**Folding heavy-lift hexacopter for surveillance and light freight**

**Who needs it and why**
- Rescue services, grid operators and site security crews. They watch an area from the air, then carry tools or supplies to it with the same aircraft.
- A crew of two brings it in a van and sets it up in the field.

**What it is**
- A six-rotor electric drone with folding arms, a stabilised ball camera and a closed cargo box.
- Size class: 1,800 mm between opposite rotor axes, as customers' tenders state it.

**Targets**
- Payload: 20 kg in the box.
- Take-off mass: at most 50 kg, the limit in most customers' permits.
- Hover: 18 minutes fully loaded and 35 minutes without payload, each with 20% of the charge left.
- One motor failing at full load must allow a controlled descent.
- Folded: at most 1.4 x 1.3 m, and 0.75 m high.
- Fold the arms and change the battery without tools.
- Parcels up to 250 x 280 x 100 mm.
- Camera: from 25 degrees above the horizon to straight down, 140 degrees to each side, and level while the aircraft banks 30 degrees.
- Landing: 3 g at full load.
- Weather: light rain and dust, -10 to +40 °C.

**Must fit**
- Our standard camera module: body 30 x 36 x 42 mm, lens 29 mm across, 130 g, 12 V, Ethernet.

**Volume and cost**
- 100 aircraft a year.
- Factory cost at most €12,000 with battery and camera. Tooling at most €80,000 in total.

**Who makes it**
- We are a small airframe firm with our own machining, printing and assembly, and regular suppliers for composites, castings, extrusions, sheet metal, plastics, rubber, circuit boards and surface treatment.

The designer's answer:

**What the rotors must lift**

A 50 kg limit less 20 kg of payload leaves 30 kg, so I set a budget of 29.7 kg with battery and box. The pieces as designed add up to about 32.6 kg with cables, an estimate until the first aircraft is weighed. I therefore size lift and legs for 53.8 kg, which leaves 1.2 kg for what the scales may add: 53.8 x 9.81 / 6 = 88 N a rotor.

Opposite rotors are 1,800 mm apart, so neighbours are 900 mm apart. An 850 mm propeller leaves 50 mm between the tips. A 700 mm one would give more room, but ideal hover power rises as one over the diameter, here by 21%. That would cut the loaded hover from 19 to about 15 minutes, under the target.

**Drives**

Hover takes about 3.6 N m at 2,600 rpm. A geared motor could be smaller, but six gearboxes would need grease and sealing outdoors. I take direct-drive outrunners with an 87 x 24 mm stator, rated at 4.6 N m with a 7 N m peak.

- A 0.2 g climb needs 1.2 x 3.6 = 4.3 N m, within the rating.
- With one motor out and its opposite nearly idle, four rotors carry the aircraft: 1.5 x 3.6 = 5.4 N m. That is over the rating and under the peak, so it serves a descent and not a flight home.
- About 3,460 rpm gives 156 N and needs about 6.4 N m. The limit of 3,600 rpm would give 169 N and 6.9 N m, and raise the arm's loads below by 8%.

Each shaft runs in two 6901 bearings. The 156 N pull is about a tenth of one bearing's static rating. Air enters under the pod, passes the speed controller and the stator's bore, and is flung out by six ribs in the rotor bell.

**Energy**

Six shafts at 3.6 N m and 272 rad/s take 5.9 kW, or about 6.6 kW from the battery. A 14-cell, 48 Ah pack of 9.8 kg holds 51.8 x 48 = 2.5 kWh. Eighty per cent of that gives 18 minutes at 53.8 kg. Power falls with mass to the power 1.5, so at 52.6 kg the loaded aircraft hovers for 18.7 minutes, and the empty one for about 38. A 54 Ah pack would give 20 minutes loaded, but it weighs 1.2 kg more, and the aircraft is too heavy already.

**Folding the arms**

Arms that fold down give a small footprint, but thrust then turns each arm about its hinge pin, so that the stop beside the pin takes the whole moment, and the folded arms hang round the box and battery. I put the hinge pin upright, 396 mm out and 40 mm beside the tube's axis, so thrust has no moment about it. Each arm swings 115 degrees to lie beside the hub, and the next arm's tube snaps into a moulded clip.

The joint must pass 156 N x 0.48 m = 75 N m. Two half shells close round the outer tube and form a 5 degree cone. A hand-turned M46 x 2 sleeve draws them shut, and 11 turns free it.

**Arm tubes: aluminium or carbon**

The inner tube is 40 x 1.2 mm. At the root clamp's mouth the moment is 156 x 0.744 = 116 N m. With a section modulus of 1,378 mm³ that is 84 MPa, against a yield of about 275 MPa for 6061-T6. All twelve tubes weigh 1.6 kg. Carbon of the same wall would save about 0.7 kg, but costs more, and the cost limit decides for drawn aluminium. Most of the excess mass lies elsewhere, much of it in the milled fittings.

Two 2 mm laser-cut plates, 48 mm apart, hold the six slit root clamps. The bolts that join the plates also draw the clamps shut on 61 mm of tube.

**Propellers**

Each blade weighs about 107 g, with its centre of mass about 200 mm from the shaft. At 3,600 rpm it pulls 0.107 x 0.20 x 377² = 3.0 kN. A 6 mm shoulder screw takes this in double shear at 53 MPa. The moulded root isn't shown to hold: pull and thrust together, with fatigue, creep and damp nylon at 40 °C, must be worked out before the moulds are ordered. The blades fold on these screws, with disc springs for friction. Twelve blades an aircraft justify two moulds, in PA6-GF30.

**Battery, box and legs**

A battery on top would have to be lifted in over the arms. Below the hub it slides in from behind on two acetal rails, drops behind their heels and is strapped. The box hangs under its cage. Two aluminium bearers carry cage, battery and box straight to the legs, so a landing doesn't send their weight through the hub.

A 3 g landing, shared evenly, puts 53.8 x 9.81 x 3 / 4 = 396 N on each leg. The leg leans 20.5 degrees, so the lever to the cage hanger is 126 mm: 50 N m, or 133 MPa in a 20 x 1.5 mm tube. If one skid touches first, this doubles to about 265 MPa. 6061 would have hardly any margin there, so legs, rungs and skids are 7075-T6, which yields at about 455 MPa.

**Camera**

Three hollow-shaft motors of 0.12 N m turn a 120 mm ball. The camera body sits 10 mm behind the pitch axis, which asks for at most 0.13 x 9.81 x 0.010 = 0.013 N m before the lens balances part of it. Roll and yaw also carry the yoke and motors; their response has to be tested. The head hangs on four silicone dampers, with a post that catches it if one tears.

**Where tooling money goes**

Injection moulds go to pieces that repeat in each aircraft: blades, leg tees, stowing clips and lead guides. Canopy and hub shell are formed from ASA sheet over simple tools. The gimbal's housings are printed in PA12. The HDPE box is rotation moulded, which needs only a light shell tool. Hinge halves, motor bases and bells are milled or turned from 6061.

Stators, bearings, speed controllers, gimbal motors, battery, radio and flight controller are bought.

**Wiring**

Two 25 mm² leads feed a power board in the hub. There each arm has a 60 A fuse of its own: the pack's fuse has to pass 360 A, and under it a short could set an arm's leads alight. A drive draws 360 / 6 = 60 A at its peak and about 39 A when four rotors carry the aircraft, so the fuse holds through a descent. From there a twisted pair and a signal lead run inside each arm. They cross the fold in a 13 mm conduit, and a coil in the outer tube gives them slack. The plugs at the controller's end are 8 mm across at most, so the leads are drawn in from the hub.

One of the radio's two aerials hangs under the hub's tail. Seen from 30 degrees or more below, the battery, cage and camera shelf hide it over part of the compass, and would hide a second one under the nose too. The other therefore stands in a printed clip on a skid, between two legs. It is a sleeve dipole, which doesn't need the hub floor as its ground plane, and from 28 degrees below and steeper the box hides no part of it. Its lead is bound to the rungs with self-fusing tape.

**Assembly and service**

The hub is built first, then the arms with their pods, the leg frames, the cage with its box, the gimbal and the flight controller. Canopy, propellers and battery come last. The power board lifts out through the roof plate. A pod's cover comes off with the controller on it. Blades are changed with their saddle, as one balanced propeller. The camera is harder to reach: the ball's bearing pin is glued into the yoke, and that joint has to be broken first.

**Check against the brief**

- 20 kg payload: met in hover torque, at 78% of rated with the load centred; to be flown.
- Take-off mass of 50 kg: missed, at about 52.6 kg. Within the limit it carries about 17 kg. Before release for 20 kg, fittings, plates, covers and box must give up 2.6 kg, with their strength calculated anew and the aircraft weighed.
- Hover of 18 and 35 minutes: 18.7 and 38 calculated for air at 15 °C; to be tested. At 40 °C thinner air takes 4% more power and leaves 17.9 loaded: missed, until saving the 2.6 kg brings about 19. What the pack gives at -10 °C must be asked of its maker.
- One motor out: torque is sufficient for minutes at most, but control isn't shown. Neighbours turn opposite ways, so the four rotors left can't steer tilt and heading apart. Before release the flight controller must be set to give up heading, and that descent calculated and then tested.
- Folded size: met, at 1.21 x 1.13 x 0.67 m.
- No tools for arms and battery: met.
- Parcel: met. The hatch opening is 280 x 118 mm and the box is 322 mm long inside.
- Camera travel: met in a level hover, at 30 degrees up, 90 down and 160 to each side, and looking ahead in a 30 degree bank, with 40 in roll. Missed looking sideways in that bank: on the low side the camera then sees no higher than the horizon, and on the high side no lower than 60 degrees below it. Before the gimbal's release, pitch must reach 25 + 30 = 55 degrees up and 90 + 30 = 120 down, and the view past the camera shelf and the front arms has to be worked out anew: straight sideways at 55 degrees up, an arm's tube crosses the middle of the picture. Looking aft, the cage and legs stand in the picture, and looking up, the propellers do.
- Camera module: met. With its lens it measures 66 x 42 mm from the side and enters the ball through a 71 x 46 mm port; 12 V and Ethernet reach it.
- 3 g landing: to be tested. The legs hold by calculation; hangers, leg sockets and moulded tees have yet to prove it. So has the box: whether its 3 mm HDPE carries 20 x 9.81 x 3 = 589 N at 40 °C has to be worked out first.
- Rain, dust and heat: to be tested. The speed controllers are potted and the power board is lacquered with its sockets masked, but pods and folds are open. I expect the pods to run some 35 K over ambient.
- Cost and tooling: not costed; suppliers' quotes and our own work must be added up against €12,000 and €80,000 before release. Aluminium tubes, formed covers, printed housings and few moulds serve them.

Two tests come before any flight. One of the arms' fuses must break a dead short across a full pack, or the leads can still catch fire. And the link must be tested from all sides: a metal leg stands 74 mm to either side of the skid's aerial, and in its shadow the crew below may lose command.

The model that follows doesn't have the 2.6 kg saving or the gimbal's wider pitch yet.

design.py (build123d, millimetres) builds the pieces and their assembly, and ends with product, the parts list, where each made piece names the folder of its shop programs. Its other words: bodies: what moves as one, the first standing still; joins: how the copies of a body hold; joints: a tree, each at 0 in the pose drawn; stops: copies that meet at the end of a range; followers: pushed along until they touch; cables: drawn only; order: each copy with the way it comes from, and how far; show: about six seconds of the product at work; limbs: a latch, tab or flap that bends as part of its piece; carries: the load of its use; yearly: how many are made in a year; spec: the ratings, loads, sizes and flows of such a product; drives: what moves each axis; tools: tool points with their payload; balances: it walks, flies, swims or balances. Part 1 of 5:

FILE: design.py
"""Folding hexacopter, 1800 mm wheelbase, with a three-axis ball camera, a battery cage and a cargo box."""
import functools
import math
from typing import NamedTuple

from build123d import *


X, Y, Z = Vector(1, 0, 0), Vector(0, 1, 0), Vector(0, 0, 1)
SIDES = (1, -1)
PITCH = {2.5: 0.45, 3: 0.5, 4: 0.7, 5: 0.8, 6: 1.0, 8: 1.25}  # metric coarse threads
CLEAR = {2.5: 2.9, 3: 3.4, 4: 4.5, 5: 5.5, 6: 6.6}  # clearance holes
CLINCH = {3: (4.2, 6.3, 1.5), 4: (5.4, 7.9, 2), 6: (8.7, 11, 4)}  # self-clinching nuts: shank, body, height
LOCK_NUTS = {3: (5.5, 2.4, 4), 5: (8, 4.7, 6.2), 6: (10, 5.2, 7)}  # ISO 10511: flats, hexagon, height
WASHERS = {5: (10, 5.3, 1), 6: (12, 6.4, 1.6)}  # ISO 7089: outside, bore, thickness
LEAD_IN, SEAT_LEAD_IN = 0.5, 0.8

# Arms: x runs out along the arm, z = 0 is the tube's axis
ARMS, ROTOR_R, ARM_Z = 6, 900, 583
TUBE_D, INNER_WALL, OUTER_WALL = 40, 1.2, 1
TUBE_SEAT, TUBE_STOP = 40.2, 36  # room for drawn tube, its coat and a glue line; the lip that it stops on
INNER_TUBE, OUTER_TUBE = (95, 392.5), (399, 846)
CLAMP_FLANGES, CLAMP_T, CLAMP_W, CLAMP_H, CLAMP_BARREL, CLAMP_BOLT_Y, CLAMP_HOLE_D = (102, 152), 8, 58, 24, 43.2, 24.5, 5
CLAMP_LIP, CLAMP_FIT = 3, (4.1, 10)  # the two bolts opposite the slit fit closely above their nuts and aim the arm
COLLAR_D, COLLAR_BORE, COLLAR_L, COLLAR_NECK, COLLAR_NECK_L, COLLAR_PRESS = 48, 39.1, 7, 44, 5, 0.6

# Fold
PIVOT, FOLD_ANGLE = (396, -40), 115
FORK_START, FORK_BLOCK, FORK_FACE, FORK_SHOULDER, TONGUE_END = 322, 382, 395.5, 410, 430
FORK_R, FORK_H, FORK_SIDE, FORK_EDGE, FORK_CORNER, FORK_BOSS, FORK_SLOT = 21.8, 50, 26, -24, 6, 10, 30  # the lugs leave the block at its edge
CUTTER_R = 6.5  # inside corners of the lugs
FORK_SCREWS_X, FORK_SCREW_ANGLES, SPOT_R, SPOT_W = (336, 364), (0, 120, 240), 23.1, 7  # the screws stand on three raised lands
SHELL_D, SHELL_GAP, HALF_SEAT = 46, 0.25, 40.1  # the two half shells that the sleeve covers
CONE_D, TONGUE_LEAD_IN = 49.5, 1.5  # they form a 5 degree cone, on which the sleeve draws them shut round the tube
KNUCKLE_SCREW_X, KNUCKLE_SCREW_ANGLES, KNUCKLE_SPOT_R = 405, (215, 325), 24.3  # set the rotor upright and back up the bond
GUIDE_T, GUIDE_WALL, GUIDE_BORE, GUIDE_BEND, GUIDE_SKIRT = 1, 1.5, 16, 9, 3.5  # a bell mouth in the outer tube
GUIDE_GATE_R = 19.1  # a flat on its flange sinks the gate's scar, clear of knuckle and fork
CONDUIT_D, CONDUIT, FOLD_GROMMET = 13, (372, 505), (20, 13, 25, 2)  # the leads cross the fold in a conduit that a grommet anchors
KNUCKLE_RING, KNUCKLE_RELIEF, KNUCKLE_END, KNUCKLE_LUG, KNUCKLE_BOSS, LUG_FILLET = 431, (434, 438), 478, 27.8, 9.5, 4.5
LOCK_PITCH, LOCK_TRAVEL, RELIEF_D = 2, 22, 43.2  # M46 x 2
LOCK_RING = (42.5, 1.8)  # an O-ring in the thread's relief keeps the sleeve from shaking loose
SLEEVE_END, SLEEVE_THREAD, SLEEVE_BORE, SLEEVE_FLATS, SLEEVE_AF = 480, 440, 46.1, 8, 49.6
SLEEVE_SKIN = [(411.5, 53), (412, 54), (428, 54), (435, 51), (470, 51), (472, 49), (479.5, 49), (480, 48)]  # x, diameter
PIN_D, PIN_L, PIN_SUNK, PIN_WELLS = 8, 40, 4, (13.5, 15)  # wells for its head and its nut
BUSH_D, BUSH_L, BUSH_FLANGE, BUSH_T = 10, 9.5, 15, 1
CLIP_ON_TUBE, CLIP_W, CLIP_WALL, CLIP_MOUTH, JAW_ROOT = 756, 20, 4.5, 36, (-18.4, 12.5)  # where the clip takes the neighbour's tube
CLIP_FOOT, CLIP_FOOT_H, CLIP_FOOT_T, CLIP_SCREW = (383, 409), 54, 3.5, (396, 15)
CLIP_STEM_Y, CLIP_STEM_T, CLIP_WEB, CLIP_RIB, CLIP_POCKET, CLIP_POCKETS = 28.5, 10, 2.5, 2.4, 9, range(-63, -29, 11)
CLIP_STEM = [(-86, CLIP_FOOT_H / 2), (-62, CLIP_FOOT_H / 2), (-22, 12), (-12, 12)]  # half outline, from the middle of the jaws

# Motor pod: origin on the rotor's axis, at the height of the tube's axis
POD_D, DECK_Z, DECK_T, BASE_Z, BASE_WALL = 96, 9, 4, -16, 2
SOCKET_MOUTH, SOCKET_BACK, SOCKET_R, SOCKET_BAND_R, NECK_FILLET = -130, -50, 22, 23.5, 9
SOCKET_WAIST_D, SOCKET_WAISTS = 43.4, [(-118, -100), (-88, -76), (-68, -56)]  # they leave four ribs: two pinch lugs, the locating screw's ring and the root
PINCH_Y, PINCH_EDGE, PINCH_HALF, PINCH_X, SLIT_W, SLIT_SAW, SLIT_END = 25.5, 30.5, 5, (-124, -94), 1.5, 40, (-90, 37)
LOCATOR_X, LEAD_HOLE_D, LEAD_HOLE_Z = -72, 16, -4
DECK_WINDOW_R, DECK_SPOKE = (17, 43), 14  # three windows pass the cooling air, and one of them the stator's plug
COVER_Z, COVER_FLOOR, COVER_FLAT_D, COVER_WELL_D, COVER_SCREW_R, BASE_BOSS_R, BAY_CORNER = -23, 1.5, 83, 76, 42.5, 4, 5.5
COVER_RECESS, INLET_R, INLET_W, INLET_ARC = 2.5, 37, 8, 40  # four slots underneath let air in past the speed controller, and water out
ESC_SIZE, ESC_SCREW_X = (56, 46, 19), 20
PHASE_PLUG, PHASE_NOSE, PHASE_PLUG_Z = (24, 14, 15), (20, 5, 6), -8  # body, the nose in the controller's side, its height
PHASE_START, PHASE_LOOPS, PHASE_STEP, PHASE_RUN_Z = 255, (25.5, 29.5, 33.5), 7, 1  # the three leads share a window and step in to their service loops
SUPPLY_PLUG, SUPPLY_NOSE, SUPPLY_AT = (8, 10), (5.5, 8), (4.5, -7)  # one to each lead, so that they pass the arm's 13 mm bores in turn
PWM_PLUG, PWM_NOSE, PWM_Z = (5, 4, 8), (4, 2.5, 5), -14
BEARING_D, BEARING_OD, BEARING_W, BEARING_Z, RACE_D, LIP_D = 12, 24, 6, (7, 34), 15.2, 21.5  # 6901
CARRIER_SPIGOT, CARRIER_FLANGE, CARRIER_WEB_Z, CARRIER_HUB, CARRIER_TOP, CARRIER_RIM, CARRIER_SCREW_R = 30, 61, 15, 28, 41, 2, 19.5
SPIGOT_RELIEF = 0.3  # the carrier seats on its flange alone: the spigot ends above the floor of its recess
BYPASS_D, BYPASS_R = 10, 21  # air rises through the carrier and cools the stator's bore
STATOR_D, STATOR_BORE, STATOR_Z, STATOR_SLOTS, END_TURN = 87, 58, (14, 38), 36, 3.5
MAGNET_RING_Z, MAGNET_RING_BORE = (10.5, 42), 93  # the magnets' steel ring is the outside of the can, up to the seam
MAGNET_T, MAGNET_W, POLES, MAGNET_Z = 2.5, 5.7, 40, (13.5, 38.5)
LIFT_RATED, LIFT_PEAK = 4.6, 7  # N m; hovering with the full load takes 3.6
BELL_CEILING, BELL_TOP, BELL_SHOULDER_Z, BELL_HUB_R, BELL_WEB, BELL_SPIGOT_BORE = 43, 52, 50, 21, 2, 89
FAN_RIBS, FAN_RIB_T, FAN_CORNER = 6, 3, 4.5
VENT_ARC, VENT_END_D, VENT_REACH = 28, 32, 43.5  # an outlet slot in the rim between each two ribs: straight run, rounded ends, inner radius
TRIM_R, TRIM_D, TRIM_BOSS_D = 40, 6, 9  # a well in each rib takes balancing putty
BELL_BALANCE, BLADE_CLASS, PROPELLER_BALANCE, TIP_TRIM = 5, 20, 10, 2  # g mm, together G6.3 in hover; mm that a blade's tip may lose for it
SHAFT_FOOT, SHAFT_HEAD_D, SHAFT_HEAD_T, SHAFT_POST_D, BELL_BORE = 7.3, 16, 3, 7, 12.03  # the shaft is bonded and clamped in the bell
BLADE_PIVOT, SADDLE_R, SADDLE_T, SADDLE_PAD_Z, SADDLE_PAD_R, POST_D, POST_AT = 38, 12.5, 4, 60, 10, 8, (15, 8)
ROOT_T, ROOT_R, NECK_S, WASHER_T, TOP_PLATE_T = 9, 14, 34, 1, 4  # the root's flat faces run out into the neck, and the twist begins there
CORE_W, CORE_R, CORE_Y, CORE_WEB, CORE_END = 2, 10, 7.3, 3, 48  # narrow grooves core the root from both faces, along the stress, and fade out
BLADE_PIN_D, BLADE_PIN_L, BLADE_PIN_WELL, EYE_D = 6, 20, 10.5, 10  # the pin's shoulder bears in saddle and plate, and a bush lines the eye
DISC_D, DISC_T, DISC_H, DISC_GAP = 18, 0.4, 0.8, 1.2  # two disc springs in series under each root give the pivot its friction
BLADE_Z = SADDLE_PAD_Z + DISC_GAP + WASHER_T + ROOT_T / 2
TOP_PLATE_Z = round(BLADE_Z + ROOT_T / 2 + WASHER_T, 2)
PROPELLER_D, BLADE_FOLD = 850, 112.5  # about 88 N at 2600 rpm and 156 N at full speed
BLADE_TIP = PROPELLER_D / 2 - BLADE_PIVOT
BLADE_ROWS = [  # distance from the pivot, leading edge, trailing edge, thickness, land at the edges, bluntness, the back's share of the thickness, angle
    (2, 13, -13, 10.6, 2.8, 2, 0.5, 0), (20, 14, -14, 7.8, 2.8, 2, 0.5, 0), (NECK_S, 15, -17, 6.2, 4.5, 2, 0.5, 0), (60, 19, -28, 6, 1.5, 1.4, 0.7, 13),
    (90, 24, -42, 6, 0.9, 1, 0.92, 18), (130, 25, -45, 6, 0.9, 1, 0.92, 17), (190, 24, -42, 5.8, 0.9, 1, 0.92, 14), (260, 21, -36, 4.8, 0.9, 1, 0.92, 11),
    (330, 16, -28, 3.2, 0.9, 1, 0.92, 9), (370, 10, -21, 2.2, 0.9, 1, 0.92, 8), (BLADE_TIP, 0, -15, 1.6, 0.9, 1, 0.92, 7.5)]
ROTOR_ANGLES = (125, 136, 40, 71, 150, 15)

# Hub
HUB_PLATE_T, COVER_WALL, BELLY_WALL, SEAT_WALL = 2, 2, 2.1, 2.25  # the covers are formed from 2.5 sheet; belly and screw seats have room for what it thins to
FLOOR_Z, ROOF_Z = ARM_Z - CLAMP_H - HUB_PLATE_T, ARM_Z + CLAMP_H  # undersides of the two hub plates
BELLY_Z, SHELL_RIM_Z, SHELL_INSET, HUB_DRAFT, HUB_CORNER = FLOOR_Z - BELLY_WALL, 611, 3.2, 3, 10
FACE_R, SIDE_FACE_R, FACE_HALF, NOSE_Y, TAIL_Y, NOSE_HALF = 171, 183, 31, -190, 180, 47
WAIST = [(140, 103), (147, 57)]  # corners between two arms
FLUTES, FLUTE_PITCH, FLUTE_R, FLUTE_DEPTH, FLUTE_TOP = 4, 8, 5, 1.1, 606  # on the shell, beside the two side arms
SKIRT_Z, NOSE_Z, CHEEK_Y, CANOPY_EDGE, BELLY_EDGE = 608, 585, (-186, -168), 4, 4.5
CROWN_X = (0, 30, 60, 88, 115, 150, 195)
CROWN = {  # heights of the canopy at each y, over CROWN_X
    -200: (625, 625, 624, 621, 617, 613, 610), -160: (643, 642, 640, 636, 630, 621, 612), -110: (654, 653, 649, 646, 637, 626, 616),
    -55: (662, 661, 656, 655, 645, 632, 621), 0: (666, 665, 660, 661, 648, 633, 621), 50: (667, 665, 660, 663, 646, 628, 618),
    95: (664, 662, 658, 659, 639, 621, 613), 145: (651, 650, 646, 640, 626, 615, 610), 195: (629, 629, 627, 622, 616, 611, 608)}
CANOPY_POST_L, DIMPLE_D, DIMPLE_FLANK = 30, 7, 45
CANOPY_SCREWS = [(s * x, y) for x, y in ((43, -154), (120, -58), (36, 158)) for s in SIDES]
CANOPY_SEAT_Z = ROOF_Z + HUB_PLATE_T + CANOPY_POST_L
PILLAR_R, PILLAR_D = 100, 7
GRILLE_Z, GRILLE_BACK, GRILLE_SLOTS, GRILLE_PITCH, GRILLE_SLOT, GRILLE_SCREW = 541, -160, 7, 11, (5, 32), (30, -168)
NOSE_VENTS, NOSE_VENT_D = [(x, -169) for x in (-13, 0, 13)], 10  # the nose is closed; air turns upward in the grille's chin
VENT_MESH, CHIN_DRAINS, CHIN_DRAIN_D = (42, 16, 0.5), [(s * 16, -166) for s in SIDES], 4  # a mesh keeps spray and grit out, and the chin drains
LEAD_PORT, LEAD_GROMMET = (0, 135), (40, 32, 48, 2.2)  # hole, bore, flange, lip; the battery leads' lugs pass the bore
SIGNAL_PORT, SIGNAL_GROMMET = (0, -135), (20, 4, 25, 2)  # the gimbal's plug passes the hole, and a slit grommet then closes it
AERIALS, AERIAL_SIZE = [(-36, 150)], (10, 50)  # under the tail; the hub floor is its ground plane, and battery and cage hide it from below
SMA_D, SMA_PITCH, SMA_L, SMA_NUT = 6.35, 0.706, 10, (8, 2)  # SMA bulkhead jack, 1/4-36
TIE_W, TIE_T, TIE_HEAD = 4.8, 1.3, (8, 7.9, 5.6)
TIES = {"Lead tie": ((0, 86), 36, 9.5), "Signal tie": ((14, -76), 10, 4.4)}  # hold the leads under the hub roof: place, width, depth
BOARD_SIZE, BOARD_T, BOARD_POST_L = (140, 104), 2.4, 10
BOARD_HOLES = [(sx * 64, sy * 46) for sx in SIDES for sy in SIDES]
BOARD_Z = FLOOR_Z + HUB_PLATE_T + BOARD_POST_L
XT90_SIZE, XT90_PINS, XT90_PIN_D = (21, 10.5, 24), 11, 6  # AMASS XT90
ARM_SOCKETS = [(38, 0, 90), (35, 28, 180), (-35, 28, 0), (-38, 0, 90), (-35, -28, 0), (35, -28, 180)]  # x, y, turn
SIGNAL_PLUGS = [(63, 0), (50, 47), (-50, 47), (-63, 0), (-50, -47), (50, -47)]
FUSES, FUSE_SIZE = [(s * 16, y) for y in (2, -9, -20) for s in SIDES], (14, 8, 6)  # one for each arm
PILOT_PLUGS, GIMBAL_PLUG, RADIO_PLUG = [(-10, -37), (-22, -46), (-2, -46)], (20, -45), (34, 45)  # first supply, second supply, signals
TERMINALS, TERMINAL_SIZE = [(13, 21), (-13, 21)], (18, 18, 17)  # plus and minus: press-fit blocks tapped M8
TERMINAL_ROWS, TERMINAL_PITCH, TERMINAL_PIN_D, TERMINAL_PIN_SIDE = 7, 2.54, 1.5, 1.12  # square pins, whose corners cut into the round plated holes
BATTERY_LEAD_D = 9.5  # 25 mm2 in silicone, with these ring terminals
LUG_HOLE = 8.4  # hole in the palm
LUG_B = 14  # palm width
LUG_T = 2  # palm thickness
LUG_L = 34  # length overall
LUG_TUBE = 9  # tube diameter
LUG_INNER = 7  # tube bore
LUG_BARREL = 13  # tube length for the crimp
DAMPER_D, DAMPER_H, DAMPER_HOLE, DAMPER_LIP, DAMPER_WALL = 15, 15, 8, (12, 1.5), 1.2
PILOT_SIZE, TRAY_SIZE, DAMPER_EAR = (46, 82, 20), (48, 84), 16
PILOT_DAMPER = (30, 48)  # one close to each side of a steel tray: it bounces at 14 Hz and rocks at 20, under the rotors' 35 to 60
BRIDGE_W, BRIDGE_SCREW_Y = 24, 63  # a bridge carries the dampers over the roof's opening
PLATE_WINDOW_R, PLATE_WINDOW = 129, (32, 44)  # between the side and rear arms in the roof
ACCESS = (BOARD_SIZE[0] + 6, BOARD_SIZE[1] + 6)  # the power board lifts out through the roof
GNSS_D, GNSS_H, GNSS_Y = 44, 16, -152  # in the nose, as far from the battery leads as the canopy allows

# Leg frames: origin on the skid's axis, z up the legs, x outward
SKID_X, SKID_Z, SKID_L, SPLAY, LEG_Y, LEG_D, LEG_WALL, LEG_SEAT = 320, 17, 536, 20.5, 74, 20, 1.5, 20.2
RUNGS, RUNG_WALL, LEG_TOP = (150, 341), 1, 558
TEE_D, TEE_FLOOR, TEE_BOLT, TEE_BOSS_D, TEE_GRIP, TEE_FILLET = 25, 12, 27, 8, 25.6, 1.2
RUNG_TEE, FOOT_TEE, GUSSET_T = (36, 36), (48, 44), 3  # run and branch of each
INSERT_D, INSERT_L, INSERT_BOSS_D = 4, 6, 9  # a heat-set insert takes the bolt through the leg
CAP_D, CAP_BORE, CAP_L, CAP_END, CAP_MOUTH_D, CAP_STEP, CAP_CORNER = 34, 19.5, 50, 10, 26, 34, 8
FOOT_AERIAL, FOOT_AERIAL_Z, AERIAL_CLIP = (10, 90), 14, (16, 15, 26)  # on a skid, in sight from below; the clip's width, its socket's diameter and height
LEG_SOCKET_MOUTH, LEG_FLANGE_S, LEG_FLANGE_D, LEG_SOCKET_D, LEG_SOCKET_AF, LEG_SOCKET_BOLT = 523, 561, 42, 26, 25, 539
LEG_PINCH_Y, LEG_PINCH_EDGE, LEG_PINCH_S, LEG_SLIT_END = 14.5, 19, 530, (27.5, 538)  # the socket is slit, and a screw draws it shut on the leg
LEG_SCREWS, LEG_PAD_D = [(-14, 0), (2, 15), (2, -15)], 9  # from the leg's axis; pads reach through the shell to the hub floor
HANGER_T, HANGER_R, HANGER_W, HANGER_L, HANGER_SLIT, HANGER_PINCH, HANGER_SCREWS = 10, 15, 20, 76, 38, 17, (50, 68)
HANGER_S = RUNGS[1] + RUNG_TEE[0] / 2

# Battery cage, shelf and box
CAGE_X, CAGE_Y, CAGE_Z, CAGE_FLOOR_T, PANEL_T, FLANK_T, POST = 106, (-142, 148), (325, 468), 2, 2, 1.5, 10  # front panel, side panels
POST_SIDE_HOLES, POST_FRONT_HOLES = (22, 121), (32, 111)
BEARER_T, BEARER_H, BEARER_END, BEARER_TIP, NOTCH = 10, 16, 12, 42, (12, 21)  # two bearers carry cage, battery and box from leg to leg
LOUVRE_W, LOUVRE_PITCH = 9, 24
STOP_X, STOP_SIZE = 64, (20, 10)
RAIL_X, RAIL_T, RAIL_H, RAIL_SCREW_Y = 45, 10, 19, 86  # the battery slides in on two rails
RAIL_HEEL, RAIL_WINDOW = (10, 6, 12), (7, 5)  # and drops behind their heels: height, top, ramp; the straps' windows: height, bar above
BATTERY_PLAY = 1.5  # between rubber stops and heels, for a pack that is 1 mm long
BATTERY_X, BATTERY_Y, BATTERY_Z = 92, (CAGE_Y[0] + PANEL_T + STOP_SIZE[1], 144), (CAGE_Z[0] + RAIL_H, 478)
STRAP_Y, STRAP_W, STRAP_T, BUCKLE_X, BUCKLE_SIZE = (-108, 116), 25, 1.2, -60, (28, 29, 5)  # the buckles lie on top of the pack
GUARD_L, GUARD_W, GUARD_PAD, GUARD_H = 46, 8, 12, 7  # the legs stand 4 behind the rubber stops' tips
RADIO_SIZE, RADIO_AT, RADIO_SCREWS, RADIO_PORT_D = (14, 106, 32), (-80, 390), 40, 16
SHELF_Z, SHELF_HALF, SHELF_FRONT, SHELF_T, SHELF_BEND_R, SHELF_WEB, SHELF_FLANGE, SHELF_SCREWS = 464, 50, -318, 2, 2, (18, 46), 30, (-32, 0, 32)
SHELF_SCREW_Z = 446
BOX_X, BOX_Y, BOX_Z, BOX_R, BOX_WALL = 165, (-130, 198), (52, 227), 11, 3
SPACER_D, SPACER_T, SPACER_NECK = 18, 4, 12  # the neck takes the bolt's force past the box's wall
NECK_FOOT, NECK_HEAD = (138, -106, 171), (98, -84, 132)  # half width, front, rear
BOX_BEADS, BOX_BEAD, BOX_BEAD_H = 3, (270, 50), 4  # stiffen the floor
BOX_TOP = CAGE_Z[0] - CAGE_FLOOR_T - SPACER_T
BOX_BOLT_X, BOX_BOLT_Y, BACKING_SIZE, BACKING_T = 70, (16 - LEG_Y, 16 + LEG_Y), (170, 30), 2
RIVET_D, RIVET_L, RIVET_HEAD, RIVET_X = 4, 10, (8.4, 1.7), 52  # keep the backing strips in the box
HATCH_Z, HATCH_OPENING, HATCH_CORNER, HATCH_RIM, HATCH_T, HATCH_SWING = 148, (280, 118), 15, 9, 2, 115  # it drops like a tailgate
GASKET_W, GASKET_T, HATCH_GAP, NUT_HEAD = 8, 3, 2, 1  # hinges and latches squeeze the foam by a third
HINGE_X, HINGE_W, HINGE_T, HINGE_PIN_D, HINGE_HOLES, HINGE_ROWS = 90, 30, 3, 2.5, 16, (-8.5, 19.5)  # screws below and above the pin
LATCH_AT, LATCH_D, LATCH_FLATS, LATCH_FLANGE, LATCH_NUT = (75, 45), 16, 14, (22, 3), (20, 4)
LATCH_SPINDLE, LATCH_SQUARE, LATCH_WING, LATCH_CAM = 8, 6, (24, 4, 11), (24, 14, 3)
CAM_RAMP_H, CAM_RAMP_ANGLE, CAM_HUB_D = 1.8, 20, 11  # the cam rides up on the wall and draws the hatch in
PLUG_AT, PLUG_HOLE, PLUG_HEAD = (-93, 154), 16, 22

# Camera gimbal: origin at the ball's centre
CAMERA_AT = (0, -275, 328)
BALL_R, BALL_HALF, BALL_WALL, BALL_FACE, WINDOW_D, WINDOW_T, APERTURE_D = 60, 34.5, 2.5, -54, 42, 2, 37
BEZEL_D, BEZEL_H = 50, 1
SIDE_D, SIDE_T, SIDE_SCREWS, CAMERA_PORT = 88, 4, [(8, 37), (8, -37), (39, 0)], (-40, 31, 46)
CAMERA_BODY, CAMERA_BODY_Y, LENS_D, LENS_Y, CAMERA_SCREWS = (30, 36, 42), 10, 29, -38, [(18, 12), (18, -12)]
IDLER_D, IDLER_OD, IDLER_W, GLUE_GAP = 5, 11, 5, 0.1  # 685, on a k5 journal
IDLER_PIN_D, IDLER_PIN_L, IDLER_SHOULDER_D, IDLER_BOSS = 11.5, 16, 6.5, (17, 6.5)  # the pin is wider than its bearing, and both pass the yoke's boss as one
GM_D, GM_H, GM_BORE, GM_SCREW_R, GM_SCREW_ANGLES = 40, 16, 6.5, 12.5, (60, 180, 300)  # gimbal motors
GM_TORQUE = 0.12  # N m at 1.5 A; the controller gives no more current, so this is the peak too
YOKE_X, YOKE_DISC_T, DOME_X, DOME_LIP_R, HOOD_R, HOOD_HALF, HOOD_CORNER, HOOD_SPAN = 36, 4, 46, 35, (62, 66), 45, 13, (-22, 60)
ROLL_Y, YAW_Z, YAW_ARM_W, YAW_ARM_T, YAW_ARM_BEND, YAW_SEAT, CHANNEL, CHANNEL_END_D = 70, 80, 34, 8, 36, 1, (6.2, 3.5), 25
YAW_ARM_Z = YAW_Z + YAW_SEAT - YAW_ARM_T  # underside of the arm's level leg; in aluminium the ball's first mode lies above 40 Hz
LOOM_BUSH_D, LOOM_BUSH_L = 8, 4  # lines the arm's hole under the yaw motor
HEAD_W, HEAD_H, HEAD_WALL, HEAD_LID_T, HEAD_DAMPER, HEAD_SCREW = 76, 21, 3, 2, 24, 33
HEAD_LEAD_X, HEAD_NOTCH = 14, (4.4, 7)  # the leads are laid into notches, which the lid closes
HEAD_Z = YAW_Z + GM_H
CONTROLLER_SIZE = (36, 36, 8)
CATCH_D, CATCH_L, CATCH_HOLE, CATCH_WASHER = 4.2, 25, 9, (12, 3.2, 1)  # a post through the shelf catches the gimbal if a damper tears
GIMBAL_RANGE, OVERTRAVEL = {"yaw": (-160, 160), "roll": (-40, 40), "pitch": (-30, 90)}, 5  # hard stops lie so far outside each range
STOP_RADII, STOP_LUG_H, STOP_LUG_ARC = (22, 27), 10, 15  # lugs beside the yaw and roll motors
STOP_PIN_D, STOP_PIN_R, YAW_PIN = 4, 24, 65  # dowels in the yaw arm meet them; the upper one stands at this angle from x, beside the channel
STOP_PIN_SEAT = 3.98  # the dowels' holes go through, and their press alone holds them
PITCH_STOP_R, PITCH_GROOVE = 29, (3.6, 4.5)  # a screw's tip runs in a groove in the ball


class Bore(NamedTuple):
    """A hole from a point along a direction. kind: drill, ream, tap or flat (a counterbore or spot face)."""
    at: Vector
    along: Vector
    d: float
    depth: float
    kind: str = "drill"


def pilot_depth(hole):
    """How deep the tap drill goes: two pitches past the thread."""
    return hole.depth + 2 * PITCH[hole.d]


def drill(holes):
    """Cuts the holes out of the part that is being built."""
    cutters = []
    for hole in holes:
        plane = Plane(hole.at, z_dir=hole.along)
        cutters.append(Solid.make_cylinder(hole.d / 2, hole.depth, plane))
        if hole.kind == "tap":
            cutters[-1] = cutters[-1].fuse(Solid.make_cylinder((hole.d - PITCH[hole.d]) / 2, pilot_depth(hole), plane))
    add(cutters, mode=Mode.SUBTRACT)


def rod(at, along, d, length, mode=Mode.ADD):
    add(Solid.make_cylinder(d / 2, length, Plane(at, z_dir=along)), mode=mode)


def seat(at, along, d, depth):
    """A bore for a tube, with a lead-in at its mouth."""
    rod(at, along, d, depth, Mode.SUBTRACT)
    add(Solid.make_cone(d / 2 + SEAT_LEAD_IN, d / 2, SEAT_LEAD_IN, Plane(at, z_dir=along)), mode=Mode.SUBTRACT)


def sector(plane, radii, start, end, height, mode=Mode.ADD):
    """A piece of a ring that stands on the plane, between two angles from its x axis."""
    first = Plane(plane.origin, x_dir=plane.from_local_coords(polar(1, start)) - plane.origin, z_dir=plane.z_dir)
    add(Solid.make_cylinder(radii[1], height, first, end - start) - Solid.make_cylinder(radii[0], height, first), mode=mode)


def block(xs, ys, zs, mode=Mode.ADD):
    low, high = Vector(min(xs), min(ys), min(zs)), Vector(max(xs), max(ys), max(zs))
    add(Solid.make_box(*(high - low), Plane(low)), mode=mode)


def polar(r, angle):
    return r * math.cos(math.radians(angle)), r * math.sin(math.radians(angle))


def ring(r, count, start=0):
    return [polar(r, start + 360 * k / count) for k in range(count)]


def turned(x, y, angle):
    return polar(math.hypot(x, y), math.degrees(math.atan2(y, x)) + angle)


def corners(x, y):
    return [(sx * x, sy * y) for sx in SIDES for sy in SIDES]


def outline(points, radius=0, mode=Mode.ADD):
    """A polygon in the sketch that is being built, with its corners rounded."""
    area = sum(a[0] * b[1] - a[1] * b[0] for a, b in zip(points, [*points[1:], points[0]]))
    face = Face(Wire.make_polygon([Vector(*p) for p in (points if area > 0 else points[::-1])]))
    add(face.fillet_2d(radius, face.vertices()) if radius else face, mode=mode)


def tangent(point, centre, radius, side):
    """Where a line from the point touches the circle, on its left (1) or right (-1)."""
    dx, dy = point[0] - centre[0], point[1] - centre[1]
    u, v = polar(radius, math.degrees(math.atan2(dy, dx) - side * math.acos(radius / math.hypot(dx, dy))))
    return centre[0] + u, centre[1] + v


def ridge(r, edge, half, angle=0):
    """A flat land so far from the sketch's origin, whose flanks run into a circle round it."""
    land = [turned(edge, s * half, angle) for s in (-1, 1)]
    outline([*land, tangent(land[1], (0, 0), r, -1), tangent(land[0], (0, 0), r, 1)])


def arc_slot(r, start, arc, width):
    """A slot along an arc about the origin of the sketch that is being built."""
    with BuildLine(mode=Mode.PRIVATE):
        way = CenterArc((0, 0), r, start, arc)
    SlotArc(way, width)


def spun(profile, axis=Axis.Z):
    """A solid of revolution from (diameter, place along the axis) corners."""
    with BuildPart() as part:
        with BuildSketch(Plane.XZ if axis == Axis.Z else Plane.XY):
            outline([(d / 2, s) if axis == Axis.Z else (s, d / 2) for d, s in profile])
        revolve(axis=axis)
    return part.part


def sleeve(outside, bore, z0, z1):
    return spun([(bore, z0), (outside, z0), (outside, z1), (bore, z1)])


def eased(rows, s):
    """The row at s on a smooth curve through the rows, which never overshoots them."""
    rates = [[(v - u) / (b[0] - a[0]) for u, v in zip(a, b)] for a, b in zip(rows, rows[1:])]
    slopes = [rates[0], *([2 * p * q / (p + q) if p * q > 0 else 0 for p, q in zip(a, b)] for a, b in zip(rates, rates[1:])), rates[-1]]
    k = min(max(sum(row[0] <= s for row in rows) - 1, 0), len(rows) - 2)
    h = rows[k + 1][0] - rows[k][0]
    t = (s - rows[k][0]) / h
    return [(1 + 2 * t) * (1 - t) ** 2 * a + t * (1 - t) ** 2 * h * p + t * t * (3 - 2 * t) * b + t * t * (t - 1) * h * q
            for a, b, p, q in zip(rows[k], rows[k + 1], slopes[k], slopes[k + 1])]


# ---------------------------------------------------------------- hub

ARM_ANGLES = [360 // ARMS * k for k in range(ARMS)]
ARM_FACES = [SIDE_FACE_R if angle % 180 == 0 else FACE_R for angle in ARM_ANGLES]
CLAMP_BOLTS = [turned(x, s * CLAMP_BOLT_Y, angle) for angle in ARM_ANGLES for x in CLAMP_FLANGES for s in SIDES]
ROOT_SCREWS = ring(CLAMP_FLANGES[0], ARMS)
PILLARS = ring(PILLAR_R, ARMS, 30)
LEG_HEAD_X = SKID_X - (BELLY_Z - SKID_Z) * math.tan(math.radians(SPLAY))
LEG_BOLTS = [turned(LEG_HEAD_X + x, s * LEG_Y + y, angle) for angle in (0, 180) for s in SIDES for x, y in LEG_SCREWS]
GRILLE_BOLTS = [(s * GRILLE_SCREW[0], GRILLE_SCREW[1]) for s in SIDES]
PILOT_DAMPERS = [place for s in SIDES for place in ((s * PILOT_DAMPER[0], 0), (0, s * PILOT_DAMPER[1]))]
BRIDGE_SCREWS = [(0, s * BRIDGE_SCREW_Y) for s in SIDES]


@functools.cache
def hub_plan(inset):
    """The hub seen from above, inset from the canopy's skirt."""
    rear = [(SIDE_FACE_R, FACE_HALF), *WAIST[::-1], turned(FACE_R, -FACE_HALF, 60), turned(FACE_R, FACE_HALF, 60)]
    half = [(NOSE_HALF, NOSE_Y), *[(x, -y) for x, y in rear[::-1]], *rear, (NOSE_HALF, TAIL_Y)]
    with BuildSketch() as plan:
        outline(half + [(-x, y) for x, y in half[::-1]], HUB_CORNER + 3)
        if inset:
            offset(amount=-inset)
    return plan.sketch.face()


def drafted(inset, z0, z1, lean):
    """The hub's plan from z0 to z1; inset holds at the skirt's height, and lean is 1 if it narrows upward."""
    slope = lean * math.tan(math.radians(HUB_DRAFT))
    return Solid.make_loft([Pos(0, 0, z) * hub_plan(round(inset + (z - SKIRT_Z) * slope, 3)).outer_wire() for z in (z0, z1)], ruled=True)


def crown(inset, floor):
    """All that lies under the canopy's top, less a wall of that thickness."""
    wires, rows = [], [(y, *heights) for y, heights in CROWN.items()]
    for y, heights in CROWN.items():
        across = list(zip(CROWN_X, heights))
        slopes = [math.hypot(eased(across, x + 8)[1] - eased(across, abs(x - 8))[1], b - a) / 16
                  for x, a, b in zip(CROWN_X, eased(rows, y - 8)[1:], eased(rows, y + 8)[1:])]
        half = [Vector(x, y, z - inset * math.hypot(1, slope)) for (x, z), slope in zip(across, slopes)]
        top = [Vector(-p.X, y, p.Z) for p in half[:0:-1]] + half
        base = [top[-1], Vector(CROWN_X[-1], y, floor), Vector(-CROWN_X[-1], y, floor), top[0]]
        wires.append(Wire([Edge.make_spline(top, parameters=[p.X + CROWN_X[-1] for p in top]), *(Edge.make_line(a, b) for a, b in zip(base, base[1:]))]))
    return Solid.make_loft(wires)


@functools.cache
def canopy_body(inset, floor):
    with BuildPart() as body:
        add(drafted(inset, floor, SKIRT_Z + 70, 1))
        add(crown(inset, floor - 5), mode=Mode.INTERSECT)
        fillet(body.faces().sort_by(Axis.Z)[-1].edges(), CANOPY_EDGE - inset)
        for x, y in CANOPY_SCREWS:  # shallow seats for the screws, with flanks that the sheet can follow
            r, rise = DIMPLE_D / 2 + inset * math.tan(math.radians(DIMPLE_FLANK / 2)), 10
            floor_z = CANOPY_SEAT_Z + (0 if inset else SEAT_WALL)
            add(Solid.make_cone(r, r + rise / math.tan(math.radians(DIMPLE_FLANK)), rise, Plane((x, y, floor_z))), mode=Mode.SUBTRACT)
    return body.part


CANOPY_HOLES = [Bore(Vector(x, y, CANOPY_SEAT_Z + SEAT_WALL), -Z, CLEAR[3], 4) for x, y in CANOPY_SCREWS]


def make_canopy():
    with BuildPart() as canopy:
        add(canopy_body(0, NOSE_Z))
        add(canopy_body(COVER_WALL, NOSE_Z - 1), mode=Mode.SUBTRACT)
        with BuildSketch(Plane.YZ):  # the skirt is trimmed above the arms and hangs lower at the nose
            outline([(CHEEK_Y[0], NOSE_Z - 1), (CHEEK_Y[0], NOSE_Z), (CHEEK_Y[1], SKIRT_Z), (200, SKIRT_Z), (200, NOSE_Z - 1)])
        extrude(amount=200, both=True, mode=Mode.SUBTRACT)
        drill(CANOPY_HOLES)
    return canopy.part


def flutes(inset):
    """Cutters for the shell's flutes: they lean with its wall and run out through the belly."""
    r, cutters = FLUTE_R + inset, []
    cutter = spun([(0, -2 * inset), (2 * r, 2 * FLUTE_R), (2 * r, 60), (0, 60)])
    for a, b in zip(corners(*WAIST[1]), corners(SIDE_FACE_R, FACE_HALF)):
        middle, along = (Vector(*a) + Vector(*b)) / 2, (Vector(*b) - Vector(*a)).normalized()
        out = Z.cross(along) * math.copysign(1, a[0] * a[1])
        down = -Z - out * math.tan(math.radians(HUB_DRAFT))
        top = middle + out * (FLUTE_R - FLUTE_DEPTH - SHELL_INSET) + Z * SKIRT_Z + down * (SKIRT_Z - FLUTE_TOP)
        cutters += [Plane(top + along * FLUTE_PITCH * (k - (FLUTES - 1) / 2), x_dir=along, z_dir=down).location * cutter for k in range(FLUTES)]
    return cutters


@functools.cache
def shell_body(inset, top):
    with BuildPart() as body:
        add(drafted(SHELL_INSET + inset, FLOOR_Z if inset else BELLY_Z, top, -1))
        fillet(body.faces().sort_by(Axis.Z)[0].edges(), CANOPY_EDGE - inset if inset else BELLY_EDGE)
        add(flutes(inset), mode=Mode.SUBTRACT)
    return body.part


SHELL_HOLES = [
    *[Bore(Vector(*polar(r, angle), ARM_Z), -Vector(*polar(1, angle)), COLLAR_NECK, 12, "flat") for r, angle in zip(ARM_FACES, ARM_ANGLES)],
    *[Bore(Vector(x, y, BELLY_Z), Z, d, BELLY_WALL + 0.5, "flat" if d > 5 else "drill") for d, places in (
        (9, CLAMP_BOLTS), (7, PILLARS + BOARD_HOLES), (CLEAR[3], GRILLE_BOLTS), (LEG_PAD_D + 1, LEG_BOLTS), (LEAD_GROMMET[2] + 2, [LEAD_PORT]),
        (SIGNAL_GROMMET[2] + 2, [SIGNAL_PORT]), (NOSE_VENT_D, NOSE_VENTS), (AERIAL_SIZE[0] + 2, AERIALS)) for x, y in places]]


def make_hub_shell():
    with BuildPart() as shell:
        add(shell_body(0, SHELL_RIM_Z))
        add(shell_body(COVER_WALL, SHELL_RIM_Z + 1), mode=Mode.SUBTRACT)
        drill(SHELL_HOLES)
    return shell.part


def make_nose_grille():
    top, front = NOSE_Z - 0.5, NOSE_Y + 0.5
    with BuildPart() as grille:
        with BuildSketch(Plane.XY.offset(GRILLE_Z)):
            outline([(-NOSE_HALF, front), (NOSE_HALF, front), (NOSE_HALF + 2, GRILLE_BACK), (-NOSE_HALF - 2, GRILLE_BACK)], 4)
        extrude(amount=top - GRILLE_Z)
        chamfer(grille.faces().sort_by(Axis.Z)[0].edges(), 2)
        block((-60, 60), (NOSE_Y + 3, 0), (BELLY_Z, top), Mode.SUBTRACT)
        block((-22, 22), (NOSE_Y + 3, GRILLE_BACK - 2), (GRILLE_Z + 2, top), Mode.SUBTRACT)
        with BuildSketch(Plane.XZ.offset(-NOSE_Y - 5)):
            with Locations((0, (GRILLE_Z + top) / 2)), GridLocations(GRILLE_PITCH, 0, GRILLE_SLOTS, 1):
                SlotOverall(GRILLE_SLOT[1], GRILLE_SLOT[0], rotation=90)
        extrude(amount=6, mode=Mode.SUBTRACT)
        drill([Bore(Vector(x, y, GRILLE_Z), Z, d, depth) for x, y in GRILLE_BOLTS for d, depth in ((CLEAR[3], 20), (7, BELLY_Z - GRILLE_Z - 4))])
        drill([Bore(Vector(x, y, GRILLE_Z), Z, CHIN_DRAIN_D, 3) for x, y in CHIN_DRAINS])
    return grille.part


def circles(places, d):
    with Locations(*places):
        Circle(d / 2, mode=Mode.SUBTRACT)


def make_hub_floor():
    with BuildPart() as plate:
        with BuildSketch():
            add(hub_plan(10.5))
            circles(CLAMP_BOLTS, CLINCH[4][0])
            circles(GRILLE_BOLTS, CLINCH[3][0])
            circles(PILLARS + BOARD_HOLES, CLEAR[3])
            circles(LEG_BOLTS, CLEAR[4])
            circles([LEAD_PORT], LEAD_GROMMET[0])
            circles([SIGNAL_PORT], SIGNAL_GROMMET[0])
            circles(NOSE_VENTS, NOSE_VENT_D)
            circles(AERIALS, 6.5)
            with PolarLocations(sum(CLAMP_FLANGES) / 2, ARMS):
                RectangleRounded(28, 34, 6, mode=Mode.SUBTRACT)
            with GridLocations(48, 0, 2, 1):
                RectangleRounded(34, 110, 12, mode=Mode.SUBTRACT)
        extrude(amount=HUB_PLATE_T)
    return plate.part


def make_hub_roof():
    with BuildPart() as plate:
        with BuildSketch():
            add(hub_plan(7))
            circles(CLAMP_BOLTS + ROOT_SCREWS, CLEAR[4])
            circles(BRIDGE_SCREWS, CLINCH[3][0])
            circles(PILLARS + CANOPY_SCREWS, CLEAR[3])
            RectangleRounded(*ACCESS, 6, mode=Mode.SUBTRACT)
            for at, width, _ in TIES.values():
                with Locations(at), GridLocations(width + TIE_T, 0, 2, 1):
                    SlotCenterToCenter(TIE_W, TIE_T + 1.2, rotation=90, mode=Mode.SUBTRACT)
            with PolarLocations(sum(CLAMP_FLANGES) / 2, ARMS):
                RectangleRounded(28, 34, 6, mode=Mode.SUBTRACT)
            with Locations(LEAD_PORT):
                RectangleRounded(40, 46, 10, mode=Mode.SUBTRACT)
            with PolarLocations(PLATE_WINDOW_R, 2, 30, 240):
                RectangleRounded(*PLATE_WINDOW, 10, mode=Mode.SUBTRACT)
        extrude(amount=HUB_PLATE_T)
    return plate.part


CLAMP_SPAN = (CLAMP_FLANGES[0] - CLAMP_T / 2, CLAMP_FLANGES[1] + CLAMP_T / 2)
CLAMP_BACK = INNER_TUBE[0] - CLAMP_LIP
CLAMP_HOLES = [*[Bore(Vector(x, s * CLAMP_BOLT_Y, CLAMP_H), -Z, CLAMP_HOLE_D, 2 * CLAMP_H - CLAMP_FIT[1] * (s < 0)) for x in CLAMP_FLANGES for s in SIDES],
               Bore(Vector(CLAMP_FLANGES[0], 0, CLAMP_H), -Z, 4, 6, "tap")]
CLAMP_FIT_HOLES = [Bore(Vector(x, -CLAMP_BOLT_Y, -CLAMP_H), Z, *CLAMP_FIT) for x in CLAMP_FLANGES]


def make_root_clamp():
    """A slit barrel with two flanges; the bolts that join the hub plates draw it shut on the arm."""
    mouth = CLAMP_SPAN[1]
    with BuildPart() as clamp:
        rod(X * CLAMP_BACK, X, CLAMP_BARREL, mouth - CLAMP_BACK)
        for x in CLAMP_FLANGES:
            with BuildSketch(Plane.YZ.offset(x)):
                RectangleRounded(CLAMP_W, 2 * CLAMP_H, 1)
            extrude(amount=CLAMP_T / 2, both=True)
        seat(X * mouth, -X, TUBE_SEAT, mouth - INNER_TUBE[0])
        rod(X * CLAMP_BACK, X, TUBE_STOP, CLAMP_LIP, Mode.SUBTRACT)
        block((CLAMP_BACK, mouth), (0, CLAMP_W), (-SLIT_W / 2, SLIT_W / 2), Mode.SUBTRACT)
        drill(CLAMP_HOLES + CLAMP_FIT_HOLES)
        for hole in CLAMP_FIT_HOLES:  # the larger drill's point leads the bolt in
            add(Solid.make_cone(CLAMP_HOLE_D / 2, 0, 0.3 * CLAMP_HOLE_D, Plane(hole.at + Z * hole.depth, z_dir=-Z)), mode=Mode.SUBTRACT)
    return clamp.part


PILLAR_L = 2 * CLAMP_H
PILLAR_HOLES = [Bore(Vector(), Z, 3, 9, "tap"), Bore(Z * PILLAR_L, -Z, 3, 9, "tap")]


def make_pillar():
    with BuildPart() as pillar:
        rod(Vector(), Z, PILLAR_D, PILLAR_L)
        chamfer(pillar.edges().filter_by(GeomType.CIRCLE), LEAD_IN)
        drill(PILLAR_HOLES)
    return pillar.part


COLLAR_PROFILE = [(COLLAR_BORE, -COLLAR_NECK_L), (COLLAR_NECK - 1, -COLLAR_NECK_L), (COLLAR_NECK + COLLAR_PRESS, 1 - COLLAR_NECK_L),
                  (COLLAR_NECK + COLLAR_PRESS, 0), (COLLAR_D, 0), (COLLAR_D, COLLAR_L - 2), (COLLAR_D - 4, COLLAR_L), (COLLAR_BORE, COLLAR_L)]


def make_arm_collar():
    return spun(COLLAR_PROFILE)


def damper_cross():
    """Two bars in the sketch that is being built, with a hole for a damper in each end."""
    for reach, angle in zip(PILOT_DAMPER, (0, 90)):
        SlotCenterToCenter(2 * reach, DAMPER_EAR, rotation=angle)
    circles(PILOT_DAMPERS, DAMPER_HOLE)


def make_pilot_tray():
    with BuildPart() as tray:
        with BuildSketch():
            RectangleRounded(*TRAY_SIZE, 6)
            damper_cross()
        extrude(amount=HUB_PLATE_T)
    return tray.part


def make_pilot_bridge():
    with BuildPart() as bridge:
        with BuildSketch():
            RectangleRounded(BRIDGE_W, 2 * (BRIDGE_SCREW_Y + 6), 6)
            damper_cross()
            circles(BRIDGE_SCREWS, CLEAR[3])
        extrude(amount=HUB_PLATE_T)
    return bridge.part


def socket_pins(x, y, turn):
    """Plus and minus of an arm's socket."""
    return [(x + u, y + v) for u, v in ring(XT90_PINS / 2, 2, turn)]


def grid(middle, columns, rows, pitch):
    return [(middle[0] + pitch * (i - (columns - 1) / 2), middle[1] + pitch * (j - (rows - 1) / 2)) for i in range(columns) for j in range(rows)]


def terminal_pins(middle):
    return grid(middle, TERMINAL_ROWS, TERMINAL_ROWS, TERMINAL_PITCH)


def make_power_board():
    with BuildPart() as board:
        with BuildSketch():
            Rectangle(*BOARD_SIZE)
            circles(BOARD_HOLES, 3.2)
            circles([pin for socket in ARM_SOCKETS for pin in socket_pins(*socket)], XT90_PIN_D)
            circles([pin for middle in TERMINALS for pin in terminal_pins(middle)], TERMINAL_PIN_D)
        extrude(amount=BOARD_T)
    return board.part

# ---------------------------------------------------------------- arms and folds

def radial(x, angle, r, d, depth, kind="drill"):
    """A hole toward the arm's axis; angle 0 is from above."""
    z, y = polar(1, angle)
    return Bore(Vector(x, y * r, z * r), Vector(0, -y, -z), d, depth, kind)


INNER_TUBE_HOLES = [radial(CLAMP_FLANGES[0], 0, TUBE_D / 2, 4.1, 3),
                    *[radial(x, angle, TUBE_D / 2, 3.1, 3) for x in FORK_SCREWS_X for angle in FORK_SCREW_ANGLES]]
OUTER_TUBE_HOLES = [radial(ROTOR_R + LOCATOR_X, 0, TUBE_D / 2, 3.1, 3), *[radial(KNUCKLE_SCREW_X, angle, TUBE_D / 2, 3.1, 3) for angle in KNUCKLE_SCREW_ANGLES]]


def tube(d, wall, span, holes):
    with BuildPart() as part:
        with BuildSketch(Plane.YZ.offset(span[0])):
            Circle(d / 2)
            Circle(d / 2 - wall, mode=Mode.SUBTRACT)
        extrude(amount=span[1] - span[0])
        drill(holes)
    return part.part


def make_inner_tube():
    return tube(TUBE_D, INNER_WALL, INNER_TUBE, INNER_TUBE_HOLES)


def make_outer_tube():
    return tube(TUBE_D, OUTER_WALL, OUTER_TUBE, OUTER_TUBE_HOLES)


FORK_SCREWS = [radial(x, angle, SPOT_R, 3, 4.5, "tap") for x in FORK_SCREWS_X for angle in FORK_SCREW_ANGLES]
PIN_TOP = FORK_H / 2 - PIN_SUNK
FORK_PIN_HOLE = Bore(Vector(*PIVOT, FORK_H / 2), -Z, PIN_D, FORK_H, "ream")
FORK_WELLS = [Bore(Vector(*PIVOT, s * FORK_H / 2), Z * -s, d, depth, "flat") for s, d, depth in zip(SIDES, PIN_WELLS, (PIN_SUNK, FORK_H - PIN_L - PIN_SUNK))]
CLIP_SCREWS = [Bore(Vector(CLIP_SCREW[0], FORK_SIDE, s * CLIP_SCREW[1]), -Y, 4, 7.5, "tap") for s in SIDES]


def cone(x):
    """Diameter and place on the cone of the two half shells."""
    return CONE_D - (CONE_D - SHELL_D) * (x - FORK_SHOULDER) / (TONGUE_END - FORK_SHOULDER), x


TONGUE = [cone(FORK_SHOULDER), cone(TONGUE_END - TONGUE_LEAD_IN), (SHELL_D - 2 * TONGUE_LEAD_IN, TONGUE_END)]


def lug_plan(x0, x1, root, boss):
    """A lug that leaves its piece between x0 and x1 at y = root, and ends in a boss round the pivot."""
    heel, toe = [(x, root - (3.5 if abs(x - PIVOT[0]) < 1 else CUTTER_R + 1.5)) for x in (x0, x1)]
    with BuildSketch() as plan:
        outline([(x0, root + 1), heel, tangent(heel, PIVOT, boss, -1), tangent(toe, PIVOT, boss, 1), toe, (x1, root + 1)])
        with Locations(PIVOT):
            Circle(boss)
        fillet(plan.vertices().sort_by_distance((PIVOT[0], root - 3.5))[0], CUTTER_R)
    return plan.sketch


def make_fold_fork():
    with BuildPart() as fork:
        with BuildSketch(Plane.YZ.offset(FORK_START)):
            Circle(FORK_R)
            for angle in FORK_SCREW_ANGLES:
                ridge(FORK_R, SPOT_R, SPOT_W / 2, 90 - angle)
        extrude(amount=FORK_BLOCK - FORK_START)
        with BuildSketch(Plane.YZ.offset(FORK_BLOCK)) as section:
            with Locations(((FORK_SIDE + FORK_EDGE) / 2, 0)):
                Rectangle(FORK_SIDE - FORK_EDGE, FORK_H)
            fillet(section.vertices().group_by(Axis.X)[-1], FORK_CORNER)
        extrude(amount=FORK_SHOULDER - FORK_BLOCK)
        add(spun([(0, FORK_SHOULDER), *TONGUE, (0, TONGUE_END)], Axis.X))
        block((FORK_FACE, TONGUE_END), (SHELL_GAP, -FORK_H), (-FORK_H, FORK_H), Mode.SUBTRACT)
        extrude(lug_plan(FORK_BLOCK, FORK_FACE, FORK_EDGE, FORK_BOSS), amount=FORK_H / 2, both=True)
        with BuildSketch(Plane.YZ.offset(FORK_BLOCK)):  # the gap between the two lugs
            outline([(FORK_EDGE, -FORK_SLOT / 2), (FORK_EDGE, FORK_SLOT / 2), (2 * PIVOT[1], FORK_SLOT / 2), (2 * PIVOT[1], -FORK_SLOT / 2)], LUG_FILLET)
        extrude(amount=FORK_SHOULDER - FORK_BLOCK, mode=Mode.SUBTRACT)
        seat(X * FORK_START, X, TUBE_SEAT, INNER_TUBE[1] - FORK_START)
        rod(X * FORK_START, X, FOLD_GROMMET[0], FORK_FACE - FORK_START, Mode.SUBTRACT)
        rod(X * FORK_FACE, X, HALF_SEAT, TONGUE_END - FORK_FACE, Mode.SUBTRACT)
        drill([*FORK_SCREWS, FORK_PIN_HOLE, *FORK_WELLS, *CLIP_SCREWS])
    return fork.part


KNUCKLE_SHOULDER, KNUCKLE_ROOT, KNUCKLE_LIP = FORK_SHOULDER - 0.5, FORK_EDGE - 1.5, OUTER_TUBE[0] - GUIDE_T
KNUCKLE_PIN_HOLE = Bore(Vector(*PIVOT, KNUCKLE_LUG / 2), -Z, BUSH_D, KNUCKLE_LUG, "ream")
KNUCKLE_SCREWS = [radial(KNUCKLE_SCREW_X, angle, KNUCKLE_SPOT_R, 3, 5.5, "tap") for angle in KNUCKLE_SCREW_ANGLES]
KNUCKLE_SKIN = [(CONE_D, PIVOT[0]), cone(FORK_SHOULDER), cone(TONGUE_END), (SHELL_D, KNUCKLE_RELIEF[0]), (RELIEF_D, KNUCKLE_RELIEF[0]), (RELIEF_D, KNUCKLE_RELIEF[1]),
                (SHELL_D, KNUCKLE_RELIEF[1]), (SHELL_D, KNUCKLE_END - 1.4), (RELIEF_D, KNUCKLE_END)]


def make_fold_knuckle():
    with BuildPart() as knuckle:
        add(spun([(0, PIVOT[0]), *KNUCKLE_SKIN, (0, KNUCKLE_END)], Axis.X))
        with BuildSketch(Plane.YZ.offset(PIVOT[0])) as section:  # the lug's root
            Circle(CONE_D / 2)
            outline([(0, -KNUCKLE_LUG / 2), (0, KNUCKLE_LUG / 2), (KNUCKLE_ROOT, KNUCKLE_LUG / 2), (KNUCKLE_ROOT, -KNUCKLE_LUG / 2)])
            fillet([v for v in section.vertices() if KNUCKLE_ROOT + 1 < v.X < -5], LUG_FILLET)
        extrude(amount=KNUCKLE_SHOULDER - PIVOT[0])
        extrude(lug_plan(PIVOT[0], KNUCKLE_SHOULDER, KNUCKLE_ROOT, KNUCKLE_BOSS), amount=KNUCKLE_LUG / 2, both=True)
        with BuildSketch(Plane.YZ.offset(PIVOT[0])):  # flats under the screws' heads
            for angle in KNUCKLE_SCREW_ANGLES:
                with PolarLocations(KNUCKLE_SPOT_R + 0.5, 1, 90 - angle):
                    Rectangle(1, 10)
        extrude(amount=FORK_SHOULDER - PIVOT[0], mode=Mode.SUBTRACT)
        block((PIVOT[0], KNUCKLE_RING), (-SHELL_GAP, SHELL_D), (-SHELL_D, SHELL_D), Mode.SUBTRACT)
        seat(X * KNUCKLE_END, -X, TUBE_SEAT, KNUCKLE_END - KNUCKLE_LIP)
        rod(X * PIVOT[0], X, TUBE_STOP, KNUCKLE_LIP - PIVOT[0], Mode.SUBTRACT)
        drill([KNUCKLE_PIN_HOLE, *KNUCKLE_SCREWS])
    return knuckle.part


def make_lead_guide():
    """A bell mouth on z, with a flange on the tube's end and a skirt in its bore."""
    flange, skirt, throat = TUBE_D / 2 - 0.1, TUBE_D / 2 - OUTER_WALL - 0.1, GUIDE_BORE / 2
    centre = throat + GUIDE_BEND, GUIDE_BEND
    with BuildPart() as guide:
        with BuildSketch(Plane.XZ):
            with BuildLine():
                mouth = CenterArc(centre, GUIDE_BEND, 180, 90)
                back = CenterArc(centre, GUIDE_BEND - GUIDE_WALL, 180, 90)
                Polyline(mouth @ 1, (flange, 0), (flange, GUIDE_T), (skirt, GUIDE_T), (skirt - 0.2, GUIDE_SKIRT), (skirt - GUIDE_WALL + 0.2, GUIDE_SKIRT),
                         (skirt - GUIDE_WALL, GUIDE_WALL), back @ 1)
                Polyline(back @ 0, (throat + GUIDE_WALL - 0.1, GUIDE_BEND + 2), (throat + 0.5, GUIDE_BEND + 2), mouth @ 0)
            make_face()
        revolve(axis=Axis.Z)
        block((GUIDE_GATE_R, flange), (-flange, flange), (0, GUIDE_T), Mode.SUBTRACT)
    return guide.part


SLEEVE_MOUTH = SLEEVE_SKIN[0][0]
SLEEVE_INSIDE = [(cone(SLEEVE_MOUTH)[0] + 2, SLEEVE_MOUTH), cone(SLEEVE_MOUTH + 1), cone(TONGUE_END - 1), (SLEEVE_BORE, TONGUE_END), (SLEEVE_BORE, SLEEVE_THREAD),
                 (SHELL_D, SLEEVE_THREAD), (SHELL_D, SLEEVE_END)]
